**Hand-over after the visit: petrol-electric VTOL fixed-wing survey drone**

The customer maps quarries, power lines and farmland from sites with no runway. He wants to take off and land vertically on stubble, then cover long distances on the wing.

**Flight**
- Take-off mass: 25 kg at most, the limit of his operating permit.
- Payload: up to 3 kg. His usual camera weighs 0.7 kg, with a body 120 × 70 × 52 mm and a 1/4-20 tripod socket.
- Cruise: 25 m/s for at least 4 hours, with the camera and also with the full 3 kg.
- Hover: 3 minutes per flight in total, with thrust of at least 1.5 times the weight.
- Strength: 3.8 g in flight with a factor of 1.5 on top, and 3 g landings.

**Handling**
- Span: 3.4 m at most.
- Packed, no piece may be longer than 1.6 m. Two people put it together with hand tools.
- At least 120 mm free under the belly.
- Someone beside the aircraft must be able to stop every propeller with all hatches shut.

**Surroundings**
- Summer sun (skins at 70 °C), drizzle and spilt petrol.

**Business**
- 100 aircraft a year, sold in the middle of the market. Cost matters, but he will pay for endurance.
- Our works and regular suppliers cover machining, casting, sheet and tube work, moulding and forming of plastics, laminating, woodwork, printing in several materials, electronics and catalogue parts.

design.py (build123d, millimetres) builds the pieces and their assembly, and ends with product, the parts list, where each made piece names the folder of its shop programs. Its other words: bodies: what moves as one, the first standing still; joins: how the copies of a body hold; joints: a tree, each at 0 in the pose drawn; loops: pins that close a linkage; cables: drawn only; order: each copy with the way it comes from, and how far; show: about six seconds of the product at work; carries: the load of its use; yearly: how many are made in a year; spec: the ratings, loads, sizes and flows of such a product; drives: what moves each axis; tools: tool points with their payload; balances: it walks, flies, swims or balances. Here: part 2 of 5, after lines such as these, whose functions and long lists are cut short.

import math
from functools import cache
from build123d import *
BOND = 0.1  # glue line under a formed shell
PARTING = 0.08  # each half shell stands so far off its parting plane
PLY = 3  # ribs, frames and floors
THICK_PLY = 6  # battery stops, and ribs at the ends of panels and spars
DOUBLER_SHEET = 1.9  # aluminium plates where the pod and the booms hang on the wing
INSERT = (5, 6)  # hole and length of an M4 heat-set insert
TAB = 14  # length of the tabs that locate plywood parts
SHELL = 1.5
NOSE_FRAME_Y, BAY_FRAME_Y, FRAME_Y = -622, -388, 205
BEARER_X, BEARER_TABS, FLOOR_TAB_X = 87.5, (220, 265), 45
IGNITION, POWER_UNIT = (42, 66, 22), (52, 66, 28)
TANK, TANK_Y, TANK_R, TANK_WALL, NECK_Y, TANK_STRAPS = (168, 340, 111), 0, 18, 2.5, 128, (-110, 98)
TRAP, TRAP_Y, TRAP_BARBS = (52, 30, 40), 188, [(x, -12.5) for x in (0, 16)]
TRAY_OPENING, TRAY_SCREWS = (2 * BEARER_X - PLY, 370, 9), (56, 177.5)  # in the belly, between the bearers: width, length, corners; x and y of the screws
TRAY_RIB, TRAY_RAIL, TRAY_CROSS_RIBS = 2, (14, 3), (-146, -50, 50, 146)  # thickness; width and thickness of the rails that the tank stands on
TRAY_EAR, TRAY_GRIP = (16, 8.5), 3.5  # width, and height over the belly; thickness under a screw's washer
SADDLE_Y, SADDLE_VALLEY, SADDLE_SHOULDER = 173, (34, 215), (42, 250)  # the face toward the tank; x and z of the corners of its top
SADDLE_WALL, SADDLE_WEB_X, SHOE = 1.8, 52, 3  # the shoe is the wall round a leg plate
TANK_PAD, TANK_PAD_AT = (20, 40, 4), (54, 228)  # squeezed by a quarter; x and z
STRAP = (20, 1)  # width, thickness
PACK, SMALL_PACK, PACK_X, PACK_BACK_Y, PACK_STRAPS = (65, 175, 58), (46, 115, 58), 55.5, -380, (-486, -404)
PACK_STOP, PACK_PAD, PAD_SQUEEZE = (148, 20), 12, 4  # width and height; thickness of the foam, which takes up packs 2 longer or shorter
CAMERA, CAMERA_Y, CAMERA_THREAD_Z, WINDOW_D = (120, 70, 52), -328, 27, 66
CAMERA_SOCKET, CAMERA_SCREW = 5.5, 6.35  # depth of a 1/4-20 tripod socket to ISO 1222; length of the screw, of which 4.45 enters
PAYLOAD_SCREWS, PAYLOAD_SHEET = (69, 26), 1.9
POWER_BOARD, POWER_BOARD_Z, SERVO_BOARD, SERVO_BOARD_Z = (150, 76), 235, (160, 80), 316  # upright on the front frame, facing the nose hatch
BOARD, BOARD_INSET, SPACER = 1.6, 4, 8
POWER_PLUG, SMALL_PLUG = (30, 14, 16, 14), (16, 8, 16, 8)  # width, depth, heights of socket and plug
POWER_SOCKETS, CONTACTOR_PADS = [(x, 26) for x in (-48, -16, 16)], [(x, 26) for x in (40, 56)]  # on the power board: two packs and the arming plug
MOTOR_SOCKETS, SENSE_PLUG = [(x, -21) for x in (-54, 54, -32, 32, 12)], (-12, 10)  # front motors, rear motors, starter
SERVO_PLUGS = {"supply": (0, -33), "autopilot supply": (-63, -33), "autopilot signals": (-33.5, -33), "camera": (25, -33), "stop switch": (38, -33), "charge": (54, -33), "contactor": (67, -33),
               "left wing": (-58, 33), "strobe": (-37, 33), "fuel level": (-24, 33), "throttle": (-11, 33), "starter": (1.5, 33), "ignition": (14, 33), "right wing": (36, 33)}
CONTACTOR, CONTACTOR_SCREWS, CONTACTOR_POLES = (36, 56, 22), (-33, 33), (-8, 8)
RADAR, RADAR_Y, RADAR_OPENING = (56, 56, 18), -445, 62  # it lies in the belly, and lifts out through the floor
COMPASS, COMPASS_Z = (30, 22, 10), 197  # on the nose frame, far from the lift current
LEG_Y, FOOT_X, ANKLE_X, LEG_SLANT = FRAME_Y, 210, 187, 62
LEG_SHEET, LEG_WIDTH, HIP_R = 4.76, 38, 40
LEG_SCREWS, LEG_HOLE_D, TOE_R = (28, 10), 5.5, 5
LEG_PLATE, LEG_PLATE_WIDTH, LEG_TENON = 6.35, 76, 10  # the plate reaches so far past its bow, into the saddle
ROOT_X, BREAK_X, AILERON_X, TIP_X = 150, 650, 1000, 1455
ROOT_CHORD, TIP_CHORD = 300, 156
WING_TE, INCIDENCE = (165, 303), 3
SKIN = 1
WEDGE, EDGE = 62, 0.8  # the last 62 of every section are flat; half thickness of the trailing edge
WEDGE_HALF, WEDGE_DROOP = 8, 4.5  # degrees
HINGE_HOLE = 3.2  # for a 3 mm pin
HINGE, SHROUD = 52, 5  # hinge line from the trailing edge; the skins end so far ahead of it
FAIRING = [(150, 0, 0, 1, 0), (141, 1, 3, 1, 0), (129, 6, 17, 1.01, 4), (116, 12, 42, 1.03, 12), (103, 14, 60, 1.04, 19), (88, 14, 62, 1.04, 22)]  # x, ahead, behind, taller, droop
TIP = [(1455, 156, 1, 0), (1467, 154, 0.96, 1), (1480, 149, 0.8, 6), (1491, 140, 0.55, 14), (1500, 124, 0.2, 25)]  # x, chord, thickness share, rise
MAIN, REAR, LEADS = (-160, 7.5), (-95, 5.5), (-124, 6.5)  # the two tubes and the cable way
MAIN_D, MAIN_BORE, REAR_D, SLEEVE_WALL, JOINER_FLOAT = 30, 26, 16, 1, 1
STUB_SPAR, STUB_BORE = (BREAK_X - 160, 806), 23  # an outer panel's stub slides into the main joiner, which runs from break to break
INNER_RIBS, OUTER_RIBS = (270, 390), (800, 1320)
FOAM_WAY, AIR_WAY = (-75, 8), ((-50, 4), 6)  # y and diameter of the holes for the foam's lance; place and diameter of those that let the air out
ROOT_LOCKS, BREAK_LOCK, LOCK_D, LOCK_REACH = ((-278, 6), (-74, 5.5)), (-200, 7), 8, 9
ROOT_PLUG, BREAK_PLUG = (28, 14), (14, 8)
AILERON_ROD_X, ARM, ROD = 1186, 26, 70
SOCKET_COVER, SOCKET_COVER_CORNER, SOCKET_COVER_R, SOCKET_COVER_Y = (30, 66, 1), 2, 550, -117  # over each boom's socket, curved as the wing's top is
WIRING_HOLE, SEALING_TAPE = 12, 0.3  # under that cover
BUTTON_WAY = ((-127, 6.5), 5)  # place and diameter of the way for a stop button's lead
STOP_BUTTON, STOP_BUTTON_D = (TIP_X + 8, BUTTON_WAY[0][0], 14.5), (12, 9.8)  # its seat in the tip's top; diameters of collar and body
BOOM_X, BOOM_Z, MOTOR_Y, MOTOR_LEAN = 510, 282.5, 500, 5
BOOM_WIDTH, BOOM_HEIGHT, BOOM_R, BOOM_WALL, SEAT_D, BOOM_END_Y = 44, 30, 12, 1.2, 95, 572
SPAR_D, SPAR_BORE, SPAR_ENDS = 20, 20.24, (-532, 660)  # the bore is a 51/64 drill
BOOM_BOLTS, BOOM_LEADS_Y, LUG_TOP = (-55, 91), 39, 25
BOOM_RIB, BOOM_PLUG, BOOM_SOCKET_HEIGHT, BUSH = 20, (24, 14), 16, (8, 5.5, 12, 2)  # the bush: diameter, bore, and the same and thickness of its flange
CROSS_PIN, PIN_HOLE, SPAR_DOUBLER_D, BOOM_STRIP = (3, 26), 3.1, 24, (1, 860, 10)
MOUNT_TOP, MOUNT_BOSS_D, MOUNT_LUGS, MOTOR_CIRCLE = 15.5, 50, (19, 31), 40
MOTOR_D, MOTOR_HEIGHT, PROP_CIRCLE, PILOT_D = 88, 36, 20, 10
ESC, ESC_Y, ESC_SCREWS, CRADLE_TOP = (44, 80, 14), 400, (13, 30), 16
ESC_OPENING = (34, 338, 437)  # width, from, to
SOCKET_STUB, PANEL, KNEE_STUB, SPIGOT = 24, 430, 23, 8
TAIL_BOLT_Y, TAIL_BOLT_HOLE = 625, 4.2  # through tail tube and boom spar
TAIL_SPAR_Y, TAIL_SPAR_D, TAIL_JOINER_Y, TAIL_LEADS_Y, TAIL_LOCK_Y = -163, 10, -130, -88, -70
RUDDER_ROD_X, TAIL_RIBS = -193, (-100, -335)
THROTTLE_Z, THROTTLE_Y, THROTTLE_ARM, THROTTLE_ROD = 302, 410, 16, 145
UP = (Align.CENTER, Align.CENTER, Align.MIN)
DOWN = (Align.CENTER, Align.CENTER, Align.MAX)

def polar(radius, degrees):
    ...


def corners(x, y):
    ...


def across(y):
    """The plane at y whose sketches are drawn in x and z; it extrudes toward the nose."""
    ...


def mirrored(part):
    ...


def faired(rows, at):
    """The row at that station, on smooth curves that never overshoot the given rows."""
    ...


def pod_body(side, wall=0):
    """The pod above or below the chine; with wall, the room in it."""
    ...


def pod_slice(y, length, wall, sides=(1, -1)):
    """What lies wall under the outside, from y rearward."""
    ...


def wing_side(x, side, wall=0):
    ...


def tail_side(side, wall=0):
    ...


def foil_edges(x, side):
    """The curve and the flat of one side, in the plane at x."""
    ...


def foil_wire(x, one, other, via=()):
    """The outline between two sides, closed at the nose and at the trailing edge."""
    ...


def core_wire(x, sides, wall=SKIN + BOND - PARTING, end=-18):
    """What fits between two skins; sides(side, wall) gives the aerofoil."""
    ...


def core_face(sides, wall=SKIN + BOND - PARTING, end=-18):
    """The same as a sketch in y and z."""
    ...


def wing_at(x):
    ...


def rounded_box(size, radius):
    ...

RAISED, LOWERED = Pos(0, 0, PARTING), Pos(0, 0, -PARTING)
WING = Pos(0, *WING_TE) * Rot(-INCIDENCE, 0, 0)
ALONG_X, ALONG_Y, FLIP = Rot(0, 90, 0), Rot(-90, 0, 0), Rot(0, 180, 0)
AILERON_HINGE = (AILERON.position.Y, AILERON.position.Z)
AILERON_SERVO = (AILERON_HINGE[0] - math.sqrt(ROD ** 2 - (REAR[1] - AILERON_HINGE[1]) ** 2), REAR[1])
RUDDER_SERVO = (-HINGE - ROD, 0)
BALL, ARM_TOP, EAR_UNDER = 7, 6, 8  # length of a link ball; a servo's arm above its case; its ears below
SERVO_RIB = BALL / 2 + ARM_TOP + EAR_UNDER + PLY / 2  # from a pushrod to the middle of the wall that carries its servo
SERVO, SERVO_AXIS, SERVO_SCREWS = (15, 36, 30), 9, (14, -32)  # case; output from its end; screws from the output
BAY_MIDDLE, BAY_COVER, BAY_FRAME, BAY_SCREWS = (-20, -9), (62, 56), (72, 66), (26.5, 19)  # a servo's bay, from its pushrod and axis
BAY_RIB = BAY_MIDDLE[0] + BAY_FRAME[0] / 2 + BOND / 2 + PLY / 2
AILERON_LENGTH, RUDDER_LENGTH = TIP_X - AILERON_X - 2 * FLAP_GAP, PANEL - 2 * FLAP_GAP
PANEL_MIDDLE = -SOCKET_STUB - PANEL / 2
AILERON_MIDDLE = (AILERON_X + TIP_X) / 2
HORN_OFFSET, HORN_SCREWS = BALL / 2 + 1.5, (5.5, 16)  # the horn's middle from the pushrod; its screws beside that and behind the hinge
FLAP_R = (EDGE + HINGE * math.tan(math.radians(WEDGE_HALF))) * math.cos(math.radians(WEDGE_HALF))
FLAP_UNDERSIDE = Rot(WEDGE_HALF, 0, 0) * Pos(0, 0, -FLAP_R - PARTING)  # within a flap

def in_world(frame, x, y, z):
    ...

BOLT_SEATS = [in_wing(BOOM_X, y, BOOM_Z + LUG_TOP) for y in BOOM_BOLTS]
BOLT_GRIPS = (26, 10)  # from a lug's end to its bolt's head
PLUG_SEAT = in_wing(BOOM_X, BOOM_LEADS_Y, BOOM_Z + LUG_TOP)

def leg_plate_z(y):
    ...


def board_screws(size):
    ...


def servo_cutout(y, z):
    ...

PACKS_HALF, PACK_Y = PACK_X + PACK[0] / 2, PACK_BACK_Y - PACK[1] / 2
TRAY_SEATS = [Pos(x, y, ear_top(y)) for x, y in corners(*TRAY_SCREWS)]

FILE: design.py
def make_leg_plate():  # its tenon points along +y
    with BuildPart() as plate:
        with BuildSketch():
            with Locations((0, LEG_TENON / 2)):
                RectangleRounded(LEG_PLATE_WIDTH, LEG_WIDTH + LEG_TENON, 6)
            with Locations(*corners(*LEG_SCREWS)):
                Circle(2.5, mode=Mode.SUBTRACT)
        extrude(amount=LEG_PLATE)
    return plate.part


def saddle_face(inset=0):
    """In x and z, running on below the belly."""
    (x0, z0), (x1, z1), side = SADDLE_VALLEY, SADDLE_SHOULDER, BEARER_X - PLY / 2 - BOND / 2
    half = [(x0 + inset, z0 - PLY * bool(inset)), (x1 + inset, z1 - inset), (side - inset, z1 - inset), (side - inset, 100)]
    with BuildSketch() as face:
        Polygon(*half[::-1], *[(-x, z) for x, z in half], align=None)
    return face.sketch


@cache
def leg_saddle(end):
    """A closed box from bearer to bearer, bonded to both, to the bulkhead and to the belly. The leg plate is let into its shoe,
    so that a push on the feet twists the box and peels no glue. It also stops the tank and carries the tank's tray."""
    y, length, wall = end * LEG_Y, FRAME_Y - PLY / 2 - BOND / 2 - SADDLE_Y, SADDLE_WALL
    middle, floor, seats = end * (SADDLE_Y + length / 2), leg_plate_z(y), [seat for seat in TRAY_SEATS if seat.position.Y * end > 0]
    inside = lambda depth: pod_slice(middle - length / 2 - 1, length + 2, SHELL + BOND / 2 + depth, [-1])
    roof, ear_room = floor + LEG_PLATE + SHOE, (TRAY_EAR[0] + 1, 2 * (TRAY_OPENING[1] / 2 - TRAY_SCREWS[1]))
    with BuildPart() as hollow:
        extrude(across(middle) * saddle_face(wall), length / 2 - wall, both=True)
        add(inside(wall), mode=Mode.INTERSECT)
        with Locations((0, middle, roof)):
            Box(2 * SADDLE_WEB_X, length, 40, align=DOWN, mode=Mode.SUBTRACT)
        with Locations((-SADDLE_WEB_X, middle, roof), (SADDLE_WEB_X, middle, roof)):
            Box(wall, length, 200, mode=Mode.SUBTRACT)
        with Locations(*[seat * Pos(0, 0, INSERT[1] + 3) for seat in seats]):
            Box(ear_room[0] + 2 * wall, ear_room[1] + 2 * wall, 40, align=DOWN, mode=Mode.SUBTRACT)
    with BuildPart() as saddle:
        extrude(across(middle) * saddle_face(), length / 2, both=True)
        add(inside(0), mode=Mode.INTERSECT)
        add(hollow.part, mode=Mode.SUBTRACT)
        with BuildSketch(Plane.XY.offset(floor)):
            with Locations((0, y)):
                RectangleRounded(LEG_PLATE_WIDTH, LEG_WIDTH, 6)
        extrude(amount=-SHOE)
        with BuildSketch(Plane.XY.offset(floor)):
            with Locations((0, y - end * LEG_TENON / 2)):
                RectangleRounded(LEG_PLATE_WIDTH + 4 * BOND, LEG_WIDTH + LEG_TENON + 2 * BOND, 6)
        extrude(amount=LEG_PLATE + BOND, mode=Mode.SUBTRACT)
        with Locations(*[(x, y + step, roof) for x, step in corners(*LEG_SCREWS)]):
            Cylinder(LEG_HOLE_D / 2, 30, align=DOWN, mode=Mode.SUBTRACT)
        with Locations(*seats):
            Box(*ear_room, 20, align=DOWN, mode=Mode.SUBTRACT)
            Cylinder(INSERT[0] / 2, INSERT[1] + 1.5, align=UP, mode=Mode.SUBTRACT)
        # Holes that empty its three chambers; through the outer ones a socket reaches the power board's lower nuts
        x, z = board_screws(POWER_BOARD)[1]
        with Locations(*[Pos(side * x, middle, POWER_BOARD_Z + z) * ALONG_Y for side in (-1, 1)]):
            Cylinder(6, length + 2, mode=Mode.SUBTRACT)
        with Locations(*[Pos(side * 20, end * SADDLE_Y, roof + 6) * ALONG_Y for side in (-1, 1)]):
            Cylinder(5, 4 * wall, mode=Mode.SUBTRACT)
    return saddle.part


def make_front_saddle():
    return leg_saddle(-1)


def make_rear_saddle():
    with BuildPart() as saddle:
        add(leg_saddle(1))
        with Locations((0, TRAP_Y, SADDLE_VALLEY[1])), GridLocations(TRAP[0] + 3, 0, 2, 1):
            Box(3, STRAP[0] + 2, PLY, align=DOWN, mode=Mode.SUBTRACT)
    return saddle.part


# ---------------------------------------------------------------- fuel, batteries, payload and electronics

NECK = (40, 12, 24)  # diameter, height, bore


def tank_body(wall=0):
    with BuildPart() as body:
        with Locations((0, 0, wall)):
            Box(*[size - 2 * wall for size in TANK], align=UP)
        fillet(body.edges(), TANK_R - wall)
        with Locations((0, NECK_Y - TANK_Y, TANK[2] - 6)):
            Cylinder(NECK[0] / 2 - wall, NECK[1] + 6 - wall, align=UP)
        fillet(body.edges().group_by(Axis.Z)[-1], 6 - wall)
    return body.part


def make_fuel_tank():
    with BuildPart() as tank:
        add(tank_body())
        add(tank_body(TANK_WALL), mode=Mode.SUBTRACT)
        with Locations((0, NECK_Y - TANK_Y, TANK[2] + NECK[1])):
            Hole(NECK[2] / 2, 6)
    return tank.part


STOPPER_HEAD, STOPPER_BARB = (12, 9), (19, 6)  # radius and height of the head; length of a barb from the axis, and its z
BARB_TARGETS = [(-26, 104), (TRAP_BARBS[0][0], TRAP_Y + TRAP_BARBS[0][1]), (-40, NECK_Y)]  # vent, feed, filler


def barb_place(x, y):
    """On the stopper, with z toward the first corner of its hose."""
    return Plane((0, 0, STOPPER_BARB[1]), z_dir=(x, y - NECK_Y, 0)).location


def make_tank_stopper():
    """An expanding stopper with vent, feed and filler barbs for 3 mm hose, a level probe, and a weighted pick-up with its filter."""
    with BuildPart() as stopper:
        Cylinder(16, 3, align=UP)
        Cylinder(*STOPPER_HEAD, align=UP)
        Cylinder(NECK[2] / 2 + 0.5, 10, align=DOWN)  # as expanded: its 4 mm of rubber are squeezed by an eighth
        with Locations(*[barb_place(*target) for target in BARB_TARGETS]):
            Cylinder(2, STOPPER_BARB[0], align=UP)
        Cylinder(2.5, 100, align=DOWN)
        with Locations((0, 0, -96)):
            Cylinder(7, 20, align=DOWN)
    return stopper.part


def strap(width, height, radius, foot_radius=0):
    """A closed band round the floor and what stands on it."""
    with BuildPart() as band:
        with BuildSketch(Plane.XZ) as outline:
            with Locations((0, -PLY)):
                Rectangle(width, height + PLY, align=(Align.CENTER, Align.MIN))
            fillet(outline.vertices().group_by(Axis.Y)[-1], radius)
            if foot_radius:
                fillet(outline.vertices().group_by(Axis.Y)[0], foot_radius)
            inside = outline.face()
            offset(amount=STRAP[1])
            add(inside, mode=Mode.SUBTRACT)
        extrude(amount=STRAP[0] / 2, both=True)
    return band.part


def make_tank_strap():
    return strap(TANK[0], TANK[2], TANK_R, TANK_R + TRAY_RAIL[1])


def make_battery_strap():
    return strap(2 * PACKS_HALF, PACK[2], 4)


def make_trap_strap():
    return strap(TRAP[0], TRAP[2], 8)


def make_ignition_strap():
    return strap(IGNITION[1], IGNITION[2], 0.5)


def make_power_unit_strap():
    return strap(POWER_UNIT[1], POWER_UNIT[2], 0.5)


def make_tank_pad():
    with BuildPart() as pad:
        Box(*TANK_PAD, align=UP)
    return pad.part


def make_battery_stop():
    with BuildPart() as stop:
        with BuildSketch(Plane.XZ) as outline:
            Rectangle(*PACK_STOP, align=(Align.CENTER, Align.MIN))
            fillet(outline.vertices().group_by(Axis.Y)[-1], 6)
            with Locations((-FLOOR_TAB_X, 0), (FLOOR_TAB_X, 0)):
                Rectangle(TAB, 2 * PLY)
        extrude(amount=THICK_PLY / 2, both=True)
    return stop.part


def make_battery_pad():
    """As cut; its tongue reaches the shorter pack."""
    with BuildPart() as pad:
        with BuildSketch():
            for width, length in ((PACK_STOP[0], PACK_PAD), (SMALL_PACK[0] - 4, PACK_PAD + PACK[1] - SMALL_PACK[1])):
                RectangleRounded(width, length, 1, align=(Align.CENTER, Align.MIN))
        extrude(amount=PACK_STOP[1])
    return pad.part


def make_lift_battery():
    return rounded_box(PACK, 4)


def make_avionics_battery():
    return rounded_box(SMALL_PACK, 4)


def make_bubble_trap():
    with BuildPart() as trap:
        add(rounded_box(TRAP, 8))
        with Locations(*[(x, y, TRAP[2]) for x, y in TRAP_BARBS]):
            Cylinder(2, 6, align=UP)
    return trap.part


def finned_box(size, fins):
    with BuildPart() as box:
        Box(*size, align=UP)
        fillet(box.edges().filter_by(Axis.Z), 3)
        with Locations((0, 0, size[2])), GridLocations(size[0] / (fins + 2), 0, fins, 1):
            Box(2, size[1] - 12, 2, align=DOWN, mode=Mode.SUBTRACT)
    return box.part


def make_ignition():
    return finned_box(IGNITION, 4)


def make_power_unit():
    return finned_box(POWER_UNIT, 7)


def make_contactor():
    with BuildPart() as unit:
        add(finned_box(CONTACTOR, 3))
        with BuildSketch():
            SlotCenterToCenter(CONTACTOR_SCREWS[1] - CONTACTOR_SCREWS[0], 10, rotation=90)
            with Locations(*[(0, y) for y in CONTACTOR_SCREWS]):
                Circle(2.15, mode=Mode.SUBTRACT)
        extrude(amount=3)
    return unit.part


def make_radio():
    return finned_box((34, 58, 14), 5)


def make_air_data_unit():
    return rounded_box((28, 44, 14), 2)


def make_radar():
    return rounded_box(RADAR, 3)


def make_compass():
    return rounded_box(COMPASS, 2)


def make_autopilot():
    with BuildPart() as unit:
        Box(46, 88, 16, align=UP)
        with Locations((0, 0, 16)):
            Box(38, 38, 16, align=UP)
        chamfer(unit.edges().filter_by(Axis.Z), 3)
        with Locations((0, -32, 16), (0, 32, 16)), GridLocations(13, 9, 3, 2):
            Box(10, 4.5, 4, align=DOWN, mode=Mode.SUBTRACT)
    return unit.part


def make_damper_pad():
    with BuildPart() as pad:
        Box(12, 12, 4, align=UP)
    return pad.part


def circuit_board(size):
    with BuildPart() as board:
        with BuildSketch():
            Rectangle(*size)
            with Locations(*board_screws(size)):
                Circle(1.6, mode=Mode.SUBTRACT)
        extrude(amount=BOARD)
    return board.part


POWER_PINS, SMALL_PINS, PLUG_NOSE = ((-8, 8), 5.5), ((-3.6, 3.6), 4.5), 10  # places and hole; the small ones are an upright XT60's


def make_power_board():
    with BuildPart() as board:
        add(circuit_board(POWER_BOARD))
        with Locations(*POWER_SOCKETS), Locations(*[(x, 0) for x in POWER_PINS[0]]):
            Hole(POWER_PINS[1] / 2)
        with Locations(*MOTOR_SOCKETS), Locations(*[(0, y) for y in SMALL_PINS[0]]):
            Hole(SMALL_PINS[1] / 2)
    return board.part


def make_servo_board():
    with BuildPart() as board:
        add(circuit_board(SERVO_BOARD))
        with Locations(SERVO_PLUGS["supply"]), Locations(*[(x, 0) for x in SMALL_PINS[0]]):
            Hole(SMALL_PINS[1] / 2)
    return board.part


def make_stop_relay():
    return rounded_box((15, 8, 10), 1)


def make_board_spacer():
    with BuildPart() as spacer:
        with BuildSketch():
            RegularPolygon(2.75, 6, major_radius=False)
        extrude(amount=SPACER)
        Cylinder(1.5, 6, align=DOWN)
        with Locations((0, 0, SPACER)):
            Hole(1.5, 6)
    return spacer.part


def keyed(size, inset=0):
    """A plug's section: two corners at one end are cut off, so that it fits one way."""
    with BuildSketch() as section:
        Rectangle(size[0], size[1])
        chamfer(section.vertices().group_by(Axis.X)[-1], size[1] / 3)
        if inset:
            offset(amount=-inset, kind=Kind.INTERSECTION)
        fillet(section.vertices(), 0.8)
    return section.sketch


def battery_socket(size, pins):
    with BuildPart() as socket:
        extrude(keyed(size), size[2])
        extrude(Pos(0, 0, size[2]) * keyed(size, 1.2), -PLUG_NOSE - 0.5, mode=Mode.SUBTRACT)
        with Locations(*[(x, 0) for x in pins[0]]):
            Cylinder(pins[1] / 2 - 0.1, 3, align=DOWN)
    return socket.part


def battery_plug(size):
    """It stands on its socket's rim."""
    with BuildPart() as plug:
        extrude(keyed(size), size[3])
        extrude(keyed(size, 1.17), -PLUG_NOSE)
        chamfer(plug.edges().group_by(Axis.Z)[0], 0.6)
    return plug.part


def make_arming_plug():
    with BuildPart() as plug:
        add(battery_plug(POWER_PLUG))
        with BuildSketch(Plane.XZ):
            with Locations((0, POWER_PLUG[3] + 6)):
                Circle(12)
                Circle(6.5, mode=Mode.SUBTRACT)
        extrude(amount=3, both=True)
    return plug.part


PLATE_SIZE, PLATE_TAB, PLATE_R = (2 * PAYLOAD_SCREWS[0] + 18, CAMERA[1] + 8), (40, 42), 2
PLATE_BACK, CAMERA_HOLE_D = CAMERA[1] / 2, 6.6  # for a 1/4-20 camera screw


def payload_flat(tab):
    """The base, with that much of its tab lying flat."""
    with BuildSketch() as flat:
        RectangleRounded(*PLATE_SIZE, 5)
        with Locations((0, PLATE_BACK - PLATE_R - 3)):
            Rectangle(PLATE_TAB[0] + 6, 20, align=(Align.CENTER, Align.MIN), mode=Mode.SUBTRACT)
            Rectangle(PLATE_TAB[0], 3 + tab, align=(Align.CENTER, Align.MIN))
        with Locations((0, -6)):
            Circle(26, mode=Mode.SUBTRACT)
        with Locations(*corners(*PAYLOAD_SCREWS)):
            Circle(2.25, mode=Mode.SUBTRACT)
    return flat.sketch


def make_payload_plate():
    t = PAYLOAD_SHEET
    with BuildPart() as plate:
        extrude(payload_flat(0), t)
        with BuildSketch(Plane.YZ):
            with Locations((PLATE_BACK - PLATE_R, t + PLATE_R)):
                Circle(PLATE_R + t)
                Circle(PLATE_R, mode=Mode.SUBTRACT)
                Rectangle(10, 10, align=(Align.MIN, Align.MAX), mode=Mode.INTERSECT)
            with Locations((PLATE_BACK, t + PLATE_R)):
                Rectangle(t, PLATE_TAB[1] - t - PLATE_R, align=Align.MIN)
        extrude(amount=PLATE_TAB[0] / 2, both=True)
        with Locations(Pos(0, PLATE_BACK, t + CAMERA_THREAD_Z) * ALONG_Y):
            Cylinder(CAMERA_HOLE_D / 2, 10, mode=Mode.SUBTRACT)
    return plate.part


def make_camera():
    with BuildPart() as camera:
        add(rounded_box(CAMERA, 5))
        chamfer(camera.edges().filter_by(Axis.X).group_by(Axis.Z)[0], 2)
        with Locations((0, -6, 0)):
            Cylinder(24, 26, align=DOWN)
            with Locations((0, 0, -26)):
                Cylinder(19, 2, align=UP, mode=Mode.SUBTRACT)
        with Locations(Pos(0, PLATE_BACK, CAMERA_THREAD_Z) * ALONG_Y):
            Cylinder(3.175, CAMERA_SOCKET, align=DOWN, mode=Mode.SUBTRACT)  # 1/4-20 tripod socket
    return camera.part


def make_tee_nut():
    with BuildPart() as nut:
        Cylinder(7, 1, align=DOWN)
        Cylinder(2.75, PLY - 0.2, align=UP)
        Hole(2)
    return nut.part


# ---------------------------------------------------------------- wing

END_GAP = 0.3  # a skin stops so far short of its panel's end
SKIN_END = -HINGE - SHROUD
REAR_SPAR_Y = -WEDGE - PLY / 2
ARM_SLOT, BAY_GAP, COVER_GRIP = (8, 30), 0.5, 1.5
NOTCH_R = 3.5
LOCK_ROOT, LOCK_SPARE = 2.5, 1  # radius in a lock pin's groove; a thumb screw bears there with so much travel left
THUMB_LENGTHS = (16, 10)
LOCK_SEATS = [spot[1] + LOCK_ROOT + length for spot, length in zip(ROOT_LOCKS, THUMB_LENGTHS)]


def wing_skin(start, end, side):
    with BuildPart() as skin:
        add(Solid.make_loft([foil_wire(x, wing_side(x, side), wing_side(x, side, SKIN), [(0, 0)]) for x in (start + END_GAP, end - END_GAP)], ruled=True))
    return skin.part


def bay_plan(x, y, grow=0):
    """The cover of the servo whose pushrod lies at x and whose axis lies at y."""
    with BuildSketch() as plan:
        with Locations((x + BAY_MIDDLE[0], y + BAY_MIDDLE[1])):
            RectangleRounded(BAY_COVER[0] + 2 * grow, BAY_COVER[1] + 2 * grow, 4 + grow)
    return plan.sketch


def aileron_notch():
    with BuildSketch() as notch:
        with Locations((AILERON_X, SKIN_END)):
            RectangleRounded(TIP_X - AILERON_X + 20, 80, NOTCH_R, align=Align.MIN)
    return notch.sketch


def bolt_axis(seat):
    """Upright in the aircraft, at a seat in the wing."""
    return Pos(seat) * Rot(INCIDENCE, 0, 0)


INNER_SKIN_HOLES = {1: [*[(bolt_axis(seat), 10) for seat in BOLT_SEATS], (bolt_axis(PLUG_SEAT), WIRING_HOLE)],
                    -1: [*[(bolt_axis(seat), 13) for seat in BOLT_SEATS], (Pos(BOOM_X, PLUG_SEAT.Y, 0), 30), (Pos(BREAK_X - LOCK_REACH - THICK_PLY, BREAK_LOCK[0], 0), 5)]}


def inner_skin(side):
    with BuildPart() as skin:
        add(wing_skin(ROOT_X, BREAK_X, side))
        for axis, d in INNER_SKIN_HOLES[side]:
            with Locations(axis):
                Cylinder(d / 2, 80, mode=Mode.SUBTRACT)
    return skin.part


def outer_skin(side):
    with BuildPart() as skin:
        add(wing_skin(BREAK_X, TIP_X, side))
        extrude(aileron_notch(), 40, both=True, mode=Mode.SUBTRACT)
        if side < 0:
            extrude(bay_plan(AILERON_ROD_X, AILERON_SERVO[0], BAY_GAP), -40, mode=Mode.SUBTRACT)
    return skin.part


def make_right_inner_top_skin():
    return inner_skin(1)


def make_left_inner_top_skin():
    return mirrored(inner_skin(1))


def make_right_inner_bottom_skin():
    return inner_skin(-1)


def make_left_inner_bottom_skin():
    return mirrored(inner_skin(-1))


def make_right_outer_top_skin():
    return outer_skin(1)


def make_left_outer_top_skin():
    return mirrored(outer_skin(1))


def make_right_outer_bottom_skin():
    return outer_skin(-1)


def make_left_outer_bottom_skin():
    return mirrored(outer_skin(-1))


def on_wing(x, y):
    """The plane that touches the wing's top there."""
    curve, low, high = foil_edges(x, wing_side(x, 1))[0], 0, 1
    for _ in range(20):
        middle = (low + high) / 2
        low, high = (low, middle) if (curve @ middle).Y > y else (middle, high)
    return Plane(curve @ high, x_dir=(1, 0, 0), z_dir=Vector(1, 0, 0).cross(curve % high))


def make_socket_cover():
    width, length, thick = SOCKET_COVER
    with BuildPart() as cover:
        with BuildSketch(Plane.YZ):
            with Locations((0, -SOCKET_COVER_R)):
                Circle(SOCKET_COVER_R + thick)
                Circle(SOCKET_COVER_R, mode=Mode.SUBTRACT)
        extrude(amount=width, both=True)
        with BuildSketch():
            RectangleRounded(width, length, SOCKET_COVER_CORNER)
        extrude(amount=5, both=True, mode=Mode.INTERSECT)
    return cover.part


def rib(sides, thickness, holes, cutouts=(), end=-18):
    """holes: (spot, diameter); cutouts: sketches."""
    with BuildPart() as part:
        with BuildSketch(Plane.YZ):
            add(core_face(sides, end=end))
            for spot, d in holes:
                with Locations(spot):
                    Circle(d / 2, mode=Mode.SUBTRACT)
            for cutout in cutouts:
                add(cutout, mode=Mode.SUBTRACT)
        extrude(amount=thickness / 2, both=True)
    return part.part


def plug_cutout(size):
    """A plug's seat, and the section of the cable way behind it."""
    with BuildSketch() as hole:
        with Locations(LEADS):
            add(keyed(size, -0.15))
    return hole.sketch


SLEEVE_HOLES = [(MAIN, MAIN_D + 2 * SLEEVE_WALL + 0.2), (REAR, REAR_D + 2 * SLEEVE_WALL + 0.2)]
SPAR_HOLES = [(MAIN, MAIN_BORE + 0.2), (REAR, REAR_D + 0.2)]
RIB_XS = {"root": ROOT_X + THICK_PLY / 2, "end": BREAK_X - THICK_PLY / 2, "break": BREAK_X + THICK_PLY / 2, "hinge": AILERON_X - THICK_PLY / 2, "servo": AILERON_ROD_X + BAY_RIB}
OPENINGS = {"inner": ((-200, 8), 26), "boom": ((-196, 7.5), 18), "stub": ((-200, 7), 16), "hinge": ((-160, 6), 18), "servo": ((FOAM_WAY[0], 4.5), FOAM_WAY[1]),
            "outer": ((-130, 5), 14), "tail": ((FOAM_WAY[0], 0), FOAM_WAY[1])}  # in each rib, the hole that the foam runs through

LANCE_WAY, TAIL_WAY = OPENINGS["servo"], ((TAIL_LEADS_Y, 0), 10)  # in line through an outer panel's ribs; for a ruddervator servo's lead


def make_root_rib():
    return rib(wing_at(ROOT_X + THICK_PLY), THICK_PLY, SLEEVE_HOLES + [(spot, LOCK_D + 0.15) for spot in ROOT_LOCKS] + [((-196, 9), 24), ((-240, 8), 24), AIR_WAY], [plug_cutout(ROOT_PLUG)])


def inner_rib(x):
    return rib(wing_at(x + PLY / 2), PLY, SLEEVE_HOLES + [OPENINGS["inner"], ((-232, 7), 22), AIR_WAY], [plug_cutout(ROOT_PLUG)])


def make_first_rib():
    return inner_rib(INNER_RIBS[0])


def make_second_rib():
    return inner_rib(INNER_RIBS[1])


def make_end_rib():
    return rib(wing_at(BREAK_X), THICK_PLY, SLEEVE_HOLES + [(BREAK_LOCK, LOCK_D + 0.4)], [plug_cutout(BREAK_PLUG)])


def make_break_rib():
    return rib(wing_at(BREAK_X + THICK_PLY), THICK_PLY, SPAR_HOLES + [(BREAK_LOCK, LOCK_D + 0.15)], [plug_cutout(BREAK_PLUG)])


def make_stub_rib():
    return rib(wing_at(OUTER_RIBS[0] + THICK_PLY / 2), THICK_PLY, SPAR_HOLES + [LANCE_WAY, OPENINGS["stub"]], [plug_cutout(BREAK_PLUG)])


def make_hinge_rib():
    return rib(wing_at(AILERON_X), THICK_PLY, [SPAR_HOLES[1], LANCE_WAY, OPENINGS["hinge"], (AILERON_HINGE, HINGE_HOLE)], [plug_cutout(BREAK_PLUG)])


def make_aileron_servo_rib():
    return rib(wing_at(RIB_XS["servo"] + PLY / 2), PLY, [SPAR_HOLES[1], LANCE_WAY, (LEADS, 16)], end=-WEDGE - PLY)


def make_outer_rib():
    return rib(wing_at(OUTER_RIBS[1] + PLY / 2), PLY, [SPAR_HOLES[1], LANCE_WAY, OPENINGS["outer"]], end=-WEDGE - PLY)


BRACKET, BRACKET_FLANGE = (4, 8), (24, 2, 12)  # width and height of the arm of a surface's middle hinge
BRACKET_REACH = WEDGE + PLY + 2 * BOND - HINGE  # from the hinge to the flange


def rear_spar(length, angles, slot):  # closes the skins ahead of a control surface
    """slot: x and z of the hinge bracket."""
    over, under = [EDGE + WEDGE * math.tan(math.radians(angle)) - SKIN - BOND + PARTING for angle in angles]
    with BuildPart() as spar:
        with Locations((0, 0, (over - under) / 2)):
            Box(length, PLY, over + under)
        with Locations((slot[0], 0, slot[1])):
            Box(BRACKET[0] + 0.3, PLY, BRACKET[1] + 0.3, mode=Mode.SUBTRACT)
    return spar.part


def make_aileron_spar():
    return rear_spar(TIP_X - AILERON_X - SPIGOT, (WEDGE_HALF + WEDGE_DROOP, WEDGE_HALF - WEDGE_DROOP), (SPIGOT / 2, AILERON_HINGE[1]))


def make_hinge_bracket():  # reaches through the rear spar to the middle of a hinge pin
    with BuildPart() as bracket:
        with BuildSketch(Plane.YZ):
            Circle(BRACKET[1] / 2)
            Rectangle(BRACKET_REACH, BRACKET[1], align=(Align.MAX, Align.CENTER))
            Circle(HINGE_HOLE / 2, mode=Mode.SUBTRACT)
        extrude(amount=BRACKET[0] / 2, both=True)
        with Locations((0, -BRACKET_REACH, 0)):
            Box(*BRACKET_FLANGE, align=(Align.CENTER, Align.MAX, Align.CENTER))
    return bracket.part


CHEEK_ENDS, LUG_SOCKET = (-238, -58), 12.6


def make_boom_cheek():  # one on each face of a boom rib; the pair carries the boom's moment from its bolts to the tubes
    with BuildPart() as cheek:
        with BuildSketch(Plane.YZ):
            add(core_face(wing_at(BOOM_X + BOOM_RIB / 2 + DOUBLER_SHEET + BOND)))
            with Locations((CHEEK_ENDS[0], 0)):
                Rectangle(CHEEK_ENDS[1] - CHEEK_ENDS[0], 80, align=(Align.MIN, Align.CENTER), mode=Mode.INTERSECT)
            for spot, d in [*SLEEVE_HOLES, OPENINGS["boom"]]:
                with Locations(spot):
                    Circle(d / 2, mode=Mode.SUBTRACT)
            add(plug_cutout(ROOT_PLUG), mode=Mode.SUBTRACT)
        extrude(amount=DOUBLER_SHEET / 2, both=True)
    return cheek.part


def boom_bush(grip):  # the bolt clamps it to the lug, and no plastic lies under its head
    d, bore, flange, rim = BUSH
    with BuildPart() as bush:
        Cylinder(d / 2, grip, align=UP)
        with Locations((0, 0, grip)):
            Cylinder(flange / 2, rim, align=DOWN)
        Hole(bore / 2)
    return bush.part


def make_front_boom_bush():
    return boom_bush(BOLT_GRIPS[0])


def make_rear_boom_bush():
    return boom_bush(BOLT_GRIPS[1])


def make_right_boom_rib():  # takes the boom's two lugs and its socket
    half = BOOM_RIB / 2
    with BuildPart() as block:
        add(Solid.make_loft([core_wire(x, wing_at(x)) for x in (BOOM_X - half, BOOM_X + half)], ruled=True))
        with BuildSketch(Plane.YZ.offset(BOOM_X)):
            for spot, d in [(spot, d + 0.2) for spot, d in SLEEVE_HOLES] + [OPENINGS["boom"], AIR_WAY]:
                with Locations(spot):
                    Circle(d / 2)
            add(plug_cutout(ROOT_PLUG))
        extrude(amount=half, both=True, mode=Mode.SUBTRACT)
        extrude(bolt_axis(PLUG_SEAT) * Pos(0, 0, BOOM_SOCKET_HEIGHT + BOND) * Rot(0, 0, 90) * keyed(BOOM_PLUG, -0.15), -40, mode=Mode.SUBTRACT)
        with Locations(bolt_axis(PLUG_SEAT)):
            Cylinder(WIRING_HOLE / 2, 40, align=UP, mode=Mode.SUBTRACT)
        for seat, grip in zip(BOLT_SEATS, BOLT_GRIPS):
            with Locations(bolt_axis(seat)):
                Cylinder(LUG_SOCKET / 2, 30, align=DOWN, mode=Mode.SUBTRACT)
                Cylinder(BUSH[0] / 2 + BOND, grip, align=UP, mode=Mode.SUBTRACT)
                with Locations((0, 0, grip - BUSH[3])):
                    Cylinder(BUSH[2] / 2 + 0.2, 30, align=UP, mode=Mode.SUBTRACT)
    return block.part


def make_left_boom_rib():
    return mirrored(make_right_boom_rib())


LOCK_PIN, LOCK_GROOVE = (-12, LOCK_REACH + 8), 4.8  # the pin's two ends; width of its groove
LOCK_BLOCK, LOCK_BORE, LOCK_THREAD = (2 * LOCK_REACH, 5 / 8 * IN, IN), LOCK_D + 0.4, 4  # sawn from 5/8 x 1 inch bar and tapped M4


def make_lock_pin():
    (foot, tip), r = LOCK_PIN, LOCK_D / 2
    with BuildPart() as pin:
        with BuildSketch(Plane.XZ):
            Polygon((0, foot), (r - 0.5, foot), (r, foot + 0.5), (r, tip - 1), (r - 1, tip), (0, tip), align=None)
            with Locations((LOCK_ROOT, LOCK_REACH)):
                Rectangle(r, LOCK_GROOVE, align=(Align.MIN, Align.CENTER), mode=Mode.SUBTRACT)
        revolve()
    return pin.part


def make_lock_block():  # behind the inner panel's end rib; its set screw holds the outer panel
    with BuildPart() as block:
        Box(*LOCK_BLOCK)
        with Locations(ALONG_X):
            Hole(LOCK_BORE / 2)
        Cylinder(LOCK_THREAD / 2, LOCK_BLOCK[2] / 2, align=DOWN, mode=Mode.SUBTRACT)
    return block.part


def fairing_wire(x, ahead, behind, taller, droop):
    share = lambda y: 1 + y / ROOT_CHORD
    return foil_wire(x, *[[(y - ahead + (ahead + behind) * share(y), z * taller + side * PARTING * (share(y) > 0) - droop * share(y) ** 3) for y, z in wing_side(ROOT_X, side)] for side in (1, -1)])


@cache
def make_right_root_fairing():
    rows = FAIRING[::-1]
    with BuildPart() as fairing:
        add(Solid.make_loft([fairing_wire(x, *faired(rows, x)) for x in [rows[0][0] + (ROOT_X - rows[0][0]) * k / 8 for k in range(9)]]))
        with BuildSketch(Plane.YZ.offset(ROOT_X - 4)):  # hollow between its bosses
            add(core_face(wing_at(ROOT_X), 2.5, -40))
            for (y, _), width in [(MAIN, MAIN_D + 8), (REAR, REAR_D + 8), *[(spot, 18) for spot in ROOT_LOCKS]]:
                with Locations((y, 0)):
                    Rectangle(width, 80, mode=Mode.SUBTRACT)
        extrude(amount=-70, mode=Mode.SUBTRACT)
        with BuildSketch(Plane.YZ.offset(ROOT_X)):
            for spot, d in SLEEVE_HOLES:
                with Locations(spot):
                    Circle(d / 2 + 0.1)
            add(plug_cutout(ROOT_PLUG))
        extrude(amount=-70, mode=Mode.SUBTRACT)
        for spot, seat in zip(ROOT_LOCKS, LOCK_SEATS):
            with Locations((ROOT_X - LOCK_REACH, spot[0], seat - LOCK_SPARE)):
                Cylinder(5.5, 5, align=DOWN)
                Cylinder(INSERT[0] / 2, INSERT[1], align=DOWN, mode=Mode.SUBTRACT)
                Cylinder(2.25, seat - LOCK_SPARE - spot[1], align=DOWN, mode=Mode.SUBTRACT)
                Cylinder(5.5, 10, align=UP, mode=Mode.SUBTRACT)
            with Locations(Pos(ROOT_X, *spot) * ALONG_X):
                Cylinder(LOCK_D / 2 + 0.2, 70, align=DOWN, mode=Mode.SUBTRACT)
        add(pod_body(1, -BOND).moved(WING.inverse() * RAISED), mode=Mode.SUBTRACT)
    return fairing.part


def make_left_root_fairing():
    return mirrored(make_right_root_fairing())


def tip_wire(x, length, share, rise):
    return foil_wire(x, *[[(y * length / TIP_CHORD, z * share + side * 0.4 * (1 - share) * (y > -TIP_CHORD) + rise) for y, z in wing_side(TIP_X, side)] for side in (1, -1)])


@cache
def make_right_tip():
    with BuildPart() as tip:
        add(Solid.make_loft([tip_wire(x, *faired(TIP, x)) for x in range(TIP_X, TIP[-1][0] + 1, 5)]))
        with BuildSketch(Plane.YZ.offset(TIP_X)):
            add(core_face(wing_at(TIP_X), SKIN + BOND, -WEDGE))
        extrude(amount=-SPIGOT)
        with BuildSketch(Plane.YZ.offset(TIP_X - SPIGOT)):
            with Locations(REAR):
                Circle(REAR_D / 2 + 0.15)
            with Locations((-122, 4.5)):
                SlotOverall(30, 15)
            with Locations((-75, 5)):
                SlotOverall(16, 12)
        extrude(amount=SPIGOT + 14, mode=Mode.SUBTRACT)
        with Locations(STOP_BUTTON):
            Cylinder(STOP_BUTTON_D[0] / 2 + 0.2, 10, align=UP, mode=Mode.SUBTRACT)
            Cylinder(STOP_BUTTON_D[1] / 2 + 0.1, 10, align=DOWN, mode=Mode.SUBTRACT)
        with Locations(Pos(TIP_X, *AILERON_HINGE) * ALONG_X):
            Cylinder(HINGE_HOLE / 2, 60, align=UP, mode=Mode.SUBTRACT)
    return tip.part


def make_left_tip():
    return mirrored(make_right_tip())


def make_stop_button():
    collar, body = STOP_BUTTON_D
    with BuildPart() as button:
        Cylinder(collar / 2, 2, align=UP)
        Cylinder(3.5, 3.5, align=UP)
        Cylinder(body / 2, 12, align=DOWN)
    return button.part


def connector(size, male, length=12, play=0.2):
    """Its mating face at z = 0, its body below, its key toward +y."""
    section = lambda inset: Rot(0, 0, 90) * keyed(size, inset)
    with BuildPart() as half:
        extrude(section(0), -length)
        if male:
            extrude(section(1.5 + play), 7)
            chamfer(half.edges().group_by(Axis.Z)[-1], 0.6)
        else:
            extrude(section(1.5), -7.5, mode=Mode.SUBTRACT)
    return half.part


def make_boom_socket():
    return connector(BOOM_PLUG, False, BOOM_SOCKET_HEIGHT)


def make_boom_plug():
    """It is plugged in by hand before the boom is bolted on; the spar then keeps it from backing out."""
    return connector(BOOM_PLUG, True, play=-0.03)


def make_root_plug():
    return connector(ROOT_PLUG, True)


def make_root_socket():
    return connector(ROOT_PLUG, False)


def make_break_plug():
    return connector(BREAK_PLUG, True)


def make_break_socket():
    return connector(BREAK_PLUG, False)


# ---------------------------------------------------------------- foam cores
# Each panel is clamped between two hollow cradles that have its outside's shape, and stood on end. A lance goes down the row of holes in its ribs and fills it bay by bay;
# the air leaves by the ribs' other holes and the top: an inner panel's root rib, or the open end where tip, socket and knee are bonded in later.
# A silicone former keeps each cable way free. It has the section of the plug's seat by which it is drawn out, and only narrows from there; leads and plugs go in afterwards. The way to a stop button has a former of its own, drawn out at the open end.
# A bladder, put in by the cover's opening, keeps each servo's bay free.
WIDE_WAY_END = BOOM_X + 40  # the inner panel's former narrows here


def foam_core(sides_at, ends, ribs, tubes, ways, rooms):
    """ribs: (x, thickness, opening); tubes: (from, to, (spot, diameter)); ways: (from, to, sketch); rooms: (x, y, width, length) kept free from skin to skin."""
    with BuildPart() as foam:
        add(Solid.make_loft([core_wire(x, sides_at(x)) for x in ends], ruled=True))
        for x, thickness, (spot, d) in ribs:
            with BuildSketch(Plane.YZ.offset(x)):
                Rectangle(2 * ROOT_CHORD, 100)
                with Locations(spot):
                    Circle(d / 2 - BOND, mode=Mode.SUBTRACT)
            extrude(amount=thickness / 2 + BOND, both=True, mode=Mode.SUBTRACT)
        for start, end, (spot, d) in tubes:
            with Locations(Pos(start, *spot) * ALONG_X):
                Cylinder(d / 2, end - start, align=UP, mode=Mode.SUBTRACT)
        for start, end, sketch in ways:
            extrude(Plane.YZ.offset(start) * sketch, end - start, mode=Mode.SUBTRACT)
        for x, y, width, length in rooms:
            with Locations((x, y, 0)):
                Box(width + 2 * BOND, length + 2 * BOND, 100, mode=Mode.SUBTRACT)
    return foam.part


def surface_rooms(middle, length, rod_x, servo):
    """Behind the rear spar, round the hinge bracket, and the servo's bay."""
    return [(middle, 0, length, 2 * (WEDGE + PLY)), (middle, -HINGE - BRACKET_REACH, BRACKET_FLANGE[0], 2 * BRACKET_FLANGE[1]),
            (rod_x + BAY_MIDDLE[0], servo[0] + BAY_MIDDLE[1], BAY_FRAME[0] + 1, BAY_FRAME[1])]


@cache
def make_right_inner_core():
    ends = (ROOT_X + THICK_PLY + BOND, BREAK_X - THICK_PLY - BOND)
    ribs = [*[(x, PLY, OPENINGS["inner"]) for x in INNER_RIBS], (BOOM_X, BOOM_RIB + 2 * (DOUBLER_SHEET + BOND), OPENINGS["boom"])]
    tubes = [*[(ROOT_X, BREAK_X, hole) for hole in SLEEVE_HOLES], *[(ROOT_X, ROOT_X - LOCK_PIN[0] + BOND, (spot, LOCK_D + 0.2)) for spot in ROOT_LOCKS]]
    ways = [(ROOT_X, WIDE_WAY_END, plug_cutout(ROOT_PLUG)), (WIDE_WAY_END, BREAK_X, plug_cutout(BREAK_PLUG))]
    return foam_core(wing_at, ends, ribs, tubes, ways, [(BREAK_X - THICK_PLY - LOCK_REACH, BREAK_LOCK[0], *LOCK_BLOCK[:2])])


def make_left_inner_core():
    return mirrored(make_right_inner_core())


@cache
def make_right_outer_core():
    ends = (BREAK_X + THICK_PLY + BOND, TIP_X - SPIGOT - BOND)
    ribs = [(OUTER_RIBS[0], THICK_PLY, OPENINGS["stub"]), (RIB_XS["hinge"], THICK_PLY, OPENINGS["hinge"]), (RIB_XS["servo"], PLY, OPENINGS["servo"]), (OUTER_RIBS[1], PLY, OPENINGS["outer"])]
    tubes = [(BREAK_X, STUB_SPAR[1] + BOND, SPAR_HOLES[0]), (BREAK_X, TIP_X, SPAR_HOLES[1]), (AILERON_ROD_X, TIP_X, BUTTON_WAY)]
    ways = [(BREAK_X, AILERON_ROD_X, plug_cutout(BREAK_PLUG))]
    return foam_core(wing_at, ends, ribs, tubes, ways, surface_rooms(AILERON_MIDDLE, TIP_X - AILERON_X, AILERON_ROD_X, AILERON_SERVO))


def make_left_outer_core():
    return mirrored(make_right_outer_core())


@cache
def make_right_tail_core():
    ends = (-SOCKET_STUB - PANEL + SPIGOT + BOND, -SOCKET_STUB - SPIGOT - BOND)
    ribs = [(x, PLY, OPENINGS["tail"]) for x in (RUDDER_ROD_X + BAY_RIB, *TAIL_RIBS)]
    bay_x = RUDDER_ROD_X + BAY_MIDDLE[0]
    tubes = [(-SOCKET_STUB - PANEL, 0, ((TAIL_SPAR_Y, 0), TAIL_SPAR_D + 0.2)), (bay_x, 0, TAIL_WAY)]
    rooms = [*surface_rooms(PANEL_MIDDLE, PANEL, RUDDER_ROD_X, RUDDER_SERVO), (bay_x, TAIL_LEADS_Y - 6, BAY_FRAME[0] + 1, 24)]
    return foam_core(lambda x: tail_side, ends, ribs, tubes, [], rooms)


def make_left_tail_core():
    return mirrored(make_right_tail_core())


# ---------------------------------------------------------------- control surfaces and their servos

def flap_half(wall=0, end=HINGE):
    """The upper half of a control surface, wall under its outside: nose, shoulder and tail in y and z."""
    radius, slope = FLAP_R - wall, math.tan(math.radians(WEDGE_HALF))
    top = polar(radius, 90 - WEDGE_HALF)
    end = min(end, top[0] + top[1] / slope)
    return [(-radius, 0), polar(radius, 135), top, (end, top[1] - (end - top[0]) * slope)]


def flap_face(wall=0, end=HINGE):
    nose, bow, top, tail = flap_half(wall, end)
    with BuildSketch() as face:
        with BuildLine():
            ThreePointArc(nose, bow, top)
            Polyline(top, tail, *[(tail[0], 0)] * (tail[1] > 1e-6), nose)
        make_face()
    return face.sketch


FLAP_NOTCH = (8, -1.5)  # width and end of the notch for the middle hinge


def flap_notch():
    with BuildSketch() as notch:
        with Locations((0, FLAP_NOTCH[1] - 10)):
            SlotOverall(20, FLAP_NOTCH[0], rotation=90)
    return notch.sketch


def flap_skin(length, horn=None):
    """The upper skin, or the lower one with the holes for a horn at that x."""
    with BuildPart() as skin:
        with BuildSketch(Plane.YZ):
            add(flap_face())
            add(flap_face(SKIN), mode=Mode.SUBTRACT)
        extrude(amount=length / 2, both=True)
        extrude(flap_notch(), 20, both=True, mode=Mode.SUBTRACT)
        if horn is not None:
            mirror(about=Plane.XY, mode=Mode.REPLACE)
            with Locations(Pos(horn, 0, PARTING) * FLAP_UNDERSIDE), Locations(*HORN_HOLES):
                Cylinder(HORN_HOLE_D / 2, 6, mode=Mode.SUBTRACT)
    return skin.part


HORN_HOLES, HORN_HOLE_D = [(x, HORN_SCREWS[1]) for x in (-HORN_SCREWS[0], HORN_SCREWS[0])], 2.5
AILERON_HORN = AILERON_ROD_X - HORN_OFFSET - AILERON_MIDDLE
RUDDER_HORN = RUDDER_ROD_X - HORN_OFFSET - PANEL_MIDDLE


def make_aileron_top_skin():
    return flap_skin(AILERON_LENGTH)


def make_right_aileron_bottom_skin():
    return flap_skin(AILERON_LENGTH, AILERON_HORN)


def make_left_aileron_bottom_skin():
    return flap_skin(AILERON_LENGTH, -AILERON_HORN)


def make_ruddervator_top_skin():
    return flap_skin(RUDDER_LENGTH)


def make_right_ruddervator_bottom_skin():
    return flap_skin(RUDDER_LENGTH, RUDDER_HORN)


def make_left_ruddervator_bottom_skin():
    return flap_skin(RUDDER_LENGTH, -RUDDER_HORN)


FLAP_RIB, FLAP_BOSS = 6, 1.8  # the middle ribs' bosses stand 0.3 off the hinge bracket, and the end ribs' lie flush with the skins


def flap_rib(width):
    with BuildPart() as part:
        with BuildSketch(Plane.YZ):
            add(flap_face(SKIN + BOND - PARTING, 42))
            mirror(about=Plane.XZ)
        extrude(amount=width / 2, both=True)
        with Locations(ALONG_X):
            Cylinder(3.5, width + 2 * FLAP_BOSS)
            Hole(1.65)
    return part.part


def make_flap_rib():
    return flap_rib(FLAP_RIB)


def make_horn_rib():
    with BuildPart() as part:
        add(flap_rib(18))
        with Locations(FLAP_UNDERSIDE), Locations(*HORN_HOLES):
            Cylinder(0.9, 9, align=UP, mode=Mode.SUBTRACT)
    return part.part


def make_horn():
    front, back = [in_world(FLAP_UNDERSIDE, 0, y, -1) for y in (6, 26)]
    with BuildPart() as horn:
        with Locations(FLAP_UNDERSIDE * Pos(0, HORN_SCREWS[1], 0)):
            Box(17, 20, 2, align=DOWN)
        with BuildSketch(Plane.YZ):
            Polygon((front.Y, front.Z), (-3.2, 2.4 - ARM), (2.8, -2.8 - ARM), (back.Y, back.Z), align=None)
            with Locations((0, -ARM)):
                Circle(4.2)
                Circle(1.6, mode=Mode.SUBTRACT)
        extrude(amount=1.5, both=True)
        with Locations(FLAP_UNDERSIDE), Locations(*HORN_HOLES):
            Cylinder(HORN_HOLE_D / 2, 6, mode=Mode.SUBTRACT)
    return horn.part


def bay_place(x, servo):
    """The middle of the face on which a servo's cover is screwed."""
    return Pos(x + BAY_MIDDLE[0], servo[0] + BAY_MIDDLE[1], servo[1] - SERVO[0] / 2 - 0.5)


def servo_frame(x, servo, sides_at, spar_foot, away):  # bonded round the cover's opening
    """It passes under the spar; on the side away from it (1: aft) a web joins both skins."""
    place, (length, width) = bay_place(x, servo), BAY_FRAME
    with BuildPart() as frame:
        with Locations((place.position.X, place.position.Y, spar_foot - 0.5)):
            Box(length, width, 20, align=DOWN)
        with Locations(place * Pos(0, away * 3, 4.5)):
            Box(length, width - 6, 20, align=DOWN)
        with Locations(place * Pos(0, away * (width + BAY_COVER[1]) / 4, 0)):
            Box(length, (width - BAY_COVER[1]) / 2, 60)
        with Locations(Pos(x - BALL / 2 - ARM_TOP - SERVO[2] + 5, *servo) * ALONG_Y):
            Cylinder(3.5, width, align=UP if away > 0 else DOWN, mode=Mode.SUBTRACT)
        with Locations(place), Locations(*corners(*BAY_SCREWS)):
            Cylinder(4, 9.5, align=UP)
            Cylinder(0.9, 9.5, align=UP, mode=Mode.SUBTRACT)
        add(Solid.make_loft([core_wire(end, sides_at(end)) for end in (x - length, x + length)], ruled=True), mode=Mode.INTERSECT)
        extrude(Pos(0, 0, place.position.Z) * bay_plan(x, servo[0], BAY_GAP), -20, mode=Mode.SUBTRACT)
        with Locations(place):
            Box(2 * BAY_SCREWS[0] - 9, BAY_COVER[1] + 2 * BAY_GAP, 40, mode=Mode.SUBTRACT)
    return frame.part


def servo_cover(x, servo, sides_at):  # flush in the lower skin; the servo comes out with it
    place, (y, z) = bay_place(x, servo), servo
    with BuildPart() as cover:
        extrude(Pos(0, 0, place.position.Z) * bay_plan(x, y), -20)
        ends = (x - BAY_FRAME[0], x + BAY_FRAME[0])
        add(Solid.make_loft([foil_wire(end, sides_at(end)(1), sides_at(end)(-1)) for end in ends], ruled=True), mode=Mode.INTERSECT)
        with BuildSketch(Plane.YZ.offset(x - SERVO_RIB)):
            with Locations((place.position.Y, place.position.Z)):
                Rectangle(BAY_COVER[1] - 2, z + 5 - place.position.Z, align=(Align.CENTER, Align.MIN))
            add(servo_cutout(y, z), mode=Mode.SUBTRACT)
            with Locations((place.position.Y, z)):
                Rectangle(SERVO[1] + 0.4, 30, mode=Mode.SUBTRACT)
        extrude(amount=PLY / 2, both=True)
        with BuildSketch(Plane.XY.offset(z)):
            with Locations((x - BALL / 2 - 1.5, y - 1)):
                SlotOverall(ARM_SLOT[1], ARM_SLOT[0], rotation=90)
        extrude(amount=-30, mode=Mode.SUBTRACT)
        with Locations(place), Locations(*corners(*BAY_SCREWS)):
            Cylinder(HORN_HOLE_D / 2, 20, align=DOWN, mode=Mode.SUBTRACT)
            with Locations((0, 0, -COVER_GRIP)):
                Cylinder(2.5, 20, align=DOWN, mode=Mode.SUBTRACT)
    return cover.part


AILERON_BAY, RUDDER_BAY = (AILERON_ROD_X, AILERON_SERVO, wing_at), (RUDDER_ROD_X, RUDDER_SERVO, lambda x: tail_side)


def make_right_aileron_servo_frame():
    return servo_frame(*AILERON_BAY, REAR[1] - REAR_D / 2, -1)


def make_left_aileron_servo_frame():
    return mirrored(make_right_aileron_servo_frame())


def make_right_aileron_servo_cover():
    return servo_cover(*AILERON_BAY)


def make_left_aileron_servo_cover():
    return mirrored(servo_cover(*AILERON_BAY))


def make_right_ruddervator_servo_frame():
    return servo_frame(*RUDDER_BAY, -TAIL_SPAR_D / 2, 1)


def make_left_ruddervator_servo_frame():
    return mirrored(make_right_ruddervator_servo_frame())


def make_right_ruddervator_servo_cover():
    return servo_cover(*RUDDER_BAY)


def make_left_ruddervator_servo_cover():
    return mirrored(servo_cover(*RUDDER_BAY))


def make_servo_case():  # 15 mm class
    with BuildPart() as case:
        with Locations((0, SERVO_AXIS - SERVO[1] / 2, 0)):
            Box(*SERVO, align=DOWN)
            with Locations((0, 0, -EAR_UNDER)):
                Box(SERVO[0], SERVO[1] + 15, 2, align=UP)
        fillet(case.edges().filter_by(Axis.Z), 1)
        with Locations(*[(0, y, -EAR_UNDER) for y in SERVO_SCREWS]):
            Cylinder(1.1, 6, mode=Mode.SUBTRACT)
        Cylinder(3, 6, align=DOWN, mode=Mode.SUBTRACT)
    return case.part


def servo_arm(length, shaft=(5.9, 6)):
    """On its 25-tooth spline; it points along +y."""
    with BuildPart() as arm:
        with BuildSketch(Plane.XY.offset(ARM_TOP)):
            Circle(5)
            with Locations((0, length / 2)):
                SlotCenterToCenter(length, 6.5, rotation=90)
            with Locations((0, length)):
                Circle(1.5, mode=Mode.SUBTRACT)
        extrude(amount=-3)
        with Locations((0, 0, 0.2)):
            Cylinder(5, 3, align=UP)
            Cylinder(shaft[0] / 2, shaft[1], align=DOWN)
    return arm.part


def make_servo_arm():
    return servo_arm(ARM)


def make_throttle_servo_arm():
    return servo_arm(THROTTLE_ARM)


LINK = (18, 7)  # a ball link's length from its eye; the thread in it


def make_ball_link():
    """Its eye about z, its shank along +y."""
    with BuildPart() as link:
        Cylinder(4.5, 3.6)
        with Locations(Pos(0, 3.5, 0) * ALONG_Y):
            Cone(1.8, 2.75, 5, align=UP)
            with Locations((0, 0, 5)):
                Cylinder(2.75, LINK[0] - 8.5, align=UP)
        Sphere(2.95, mode=Mode.SUBTRACT)
        with Locations(Pos(0, LINK[0], 0) * ALONG_Y):
            Cylinder(1.5, LINK[1] + 1, align=DOWN, mode=Mode.SUBTRACT)
    return link.part


def make_link_ball():
    with BuildPart() as ball:
        Sphere(2.9)
        Cylinder(2.1, BALL)
        Hole(1.55)
    return ball.part


# ---------------------------------------------------------------- booms

MOTOR_SCREWS = [polar(MOTOR_CIRCLE / 2, 45 + 90 * k) for k in range(4)]
PROP_SCREWS = [polar(PROP_CIRCLE / 2, 45 + 90 * k) for k in range(4)]
BOOM_INSIDE = BOOM_HEIGHT / 2 - BOOM_WALL + PARTING - BOND
BOOM_END_WIDTH, DRIVER_HOLE, PILOT_BORE, PROP_HOLE = 31, 8, PILOT_D + 0.1, 3.2


@cache
def boom_body(wall=0):
    """The upper half with both motor seats, running on past its rear end."""
    with BuildPart() as body:
        with BuildSketch() as plan:
            Rectangle(BOOM_WIDTH, 2 * MOTOR_Y)
            with Locations((0, MOTOR_Y)):
                Rectangle(BOOM_END_WIDTH, BOOM_END_Y - MOTOR_Y + 30, align=(Align.CENTER, Align.MIN))
            with Locations((0, -MOTOR_Y), (0, MOTOR_Y)):
                Circle(SEAT_D / 2)
            fillet([v for v in plan.vertices() if abs(v.X) < BOOM_WIDTH and 0 < abs(v.X) and v.Y < BOOM_END_Y], 36)
            if wall:
                offset(amount=-wall, kind=Kind.INTERSECTION)
        extrude(amount=BOOM_HEIGHT / 2 - wall, taper=2)
        fillet(body.edges().group_by(Axis.Z)[-1].filter_by(lambda e: e.center().Y < BOOM_END_Y + 25), BOOM_R - wall)
    return body.part


def boom_half():
    with BuildPart() as shell:
        add(boom_body())
        add(boom_body(BOOM_WALL), mode=Mode.SUBTRACT)
        split(bisect_by=across(BOOM_END_Y))
    return shell.part


def boom_openings():
    width, start, end = ESC_OPENING
    with BuildSketch() as openings:
        with Locations((0, -MOTOR_Y), (0, MOTOR_Y)):
            Circle(MOUNT_BOSS_D / 2 + 0.5)
        with Locations((0, -(start + end) / 2), (0, (start + end) / 2)):
            RectangleRounded(width, end - start, 4)
        with Locations(*[(0, y) for y in BOOM_BOLTS]):
            Circle(8)
        with Locations((0, BOOM_LEADS_Y)):
            RectangleRounded(width + 2, 64, 8)
    return openings.sketch


def make_boom_top():
    with BuildPart() as shell:
        add(boom_half())
        extrude(boom_openings(), BOOM_HEIGHT, mode=Mode.SUBTRACT)
    return shell.part


def make_boom_bottom():
    with BuildPart() as shell:
        add(boom_half())
        with Locations((0, -MOTOR_Y), (0, MOTOR_Y)), Locations(*MOTOR_SCREWS):
            Cylinder(DRIVER_HOLE / 2, BOOM_HEIGHT, align=UP, mode=Mode.SUBTRACT)  # for the motor screws
    return shell.part


PIN_YS = [*BOOM_BOLTS, *[end * y for y in (ESC_Y + ESC_SCREWS[1], MOTOR_Y + sum(MOUNT_LUGS) / 2) for end in (-1, 1)]]  # lugs, cradles, motor mounts
SPAR_DOUBLER = (BOOM_BOLTS[1] + 13 + BOND, ESC_Y - ESC_SCREWS[1] - 5 - BOND)  # from the rear lug to the rear cradle


def make_boom_spar():  # all holes but the tail bolt's lie on its neutral plane
    with BuildPart() as spar:
        with BuildSketch(across(SPAR_ENDS[1])):
            Circle(SPAR_D / 2)
            Circle(SPAR_D / 2 - 2, mode=Mode.SUBTRACT)
        extrude(amount=SPAR_ENDS[1] - SPAR_ENDS[0])
        with Locations(*[Pos(0, y, 0) * ALONG_X for y in PIN_YS]):
            Hole(PIN_HOLE / 2)
        with Locations(Pos(0, BOOM_LEADS_Y, 0) * ALONG_X):
            Hole(2.5)
        with Locations((0, TAIL_BOLT_Y, 0)):
            Hole(TAIL_BOLT_HOLE / 2)
    return spar.part


def make_boom_strip():  # laps the seam between a boom's halves
    with BuildPart() as strip:
        Box(*BOOM_STRIP)
    return strip.part


MOUNT_PLATE, MOUNT_WIDTH, MOUNT_HOLES = 4, 28, (4.3, 18)


def motor_mount_outline():
    with BuildSketch() as outline:
        Circle(MOUNT_BOSS_D / 2)
        Rectangle(MOUNT_WIDTH, 2 * MOUNT_LUGS[1])
        fillet([v for v in outline.vertices() if 1 < abs(v.Y) < MOUNT_LUGS[1] - 1], 8.5)
    return outline.sketch


def make_motor_mount():
    near, far = MOUNT_LUGS
    with BuildPart() as mount:
        with Locations((0, 0, MOUNT_TOP)):
            Cylinder(MOUNT_BOSS_D / 2, MOUNT_TOP - BOOM_INSIDE, align=DOWN)
        with BuildSketch(Plane.XY.offset(BOOM_INSIDE)):
            add(motor_mount_outline())
        extrude(amount=MOUNT_TOP - MOUNT_PLATE - BOOM_INSIDE)
        with Locations((0, -(near + far) / 2), (0, (near + far) / 2)):
            Box(MOUNT_WIDTH, far - near, 2 * BOOM_INSIDE)
        with Locations(ALONG_Y):
            Hole(SPAR_BORE / 2)
        with Locations(Pos(0, (near + far) / 2, 0) * ALONG_X):
            Hole(PIN_HOLE / 2)
        with Locations(*MOTOR_SCREWS):
            Hole(MOUNT_HOLES[0] / 2)
        Hole(MOUNT_HOLES[1] / 2)
    return mount.part


LUG_CHAMFER = 2
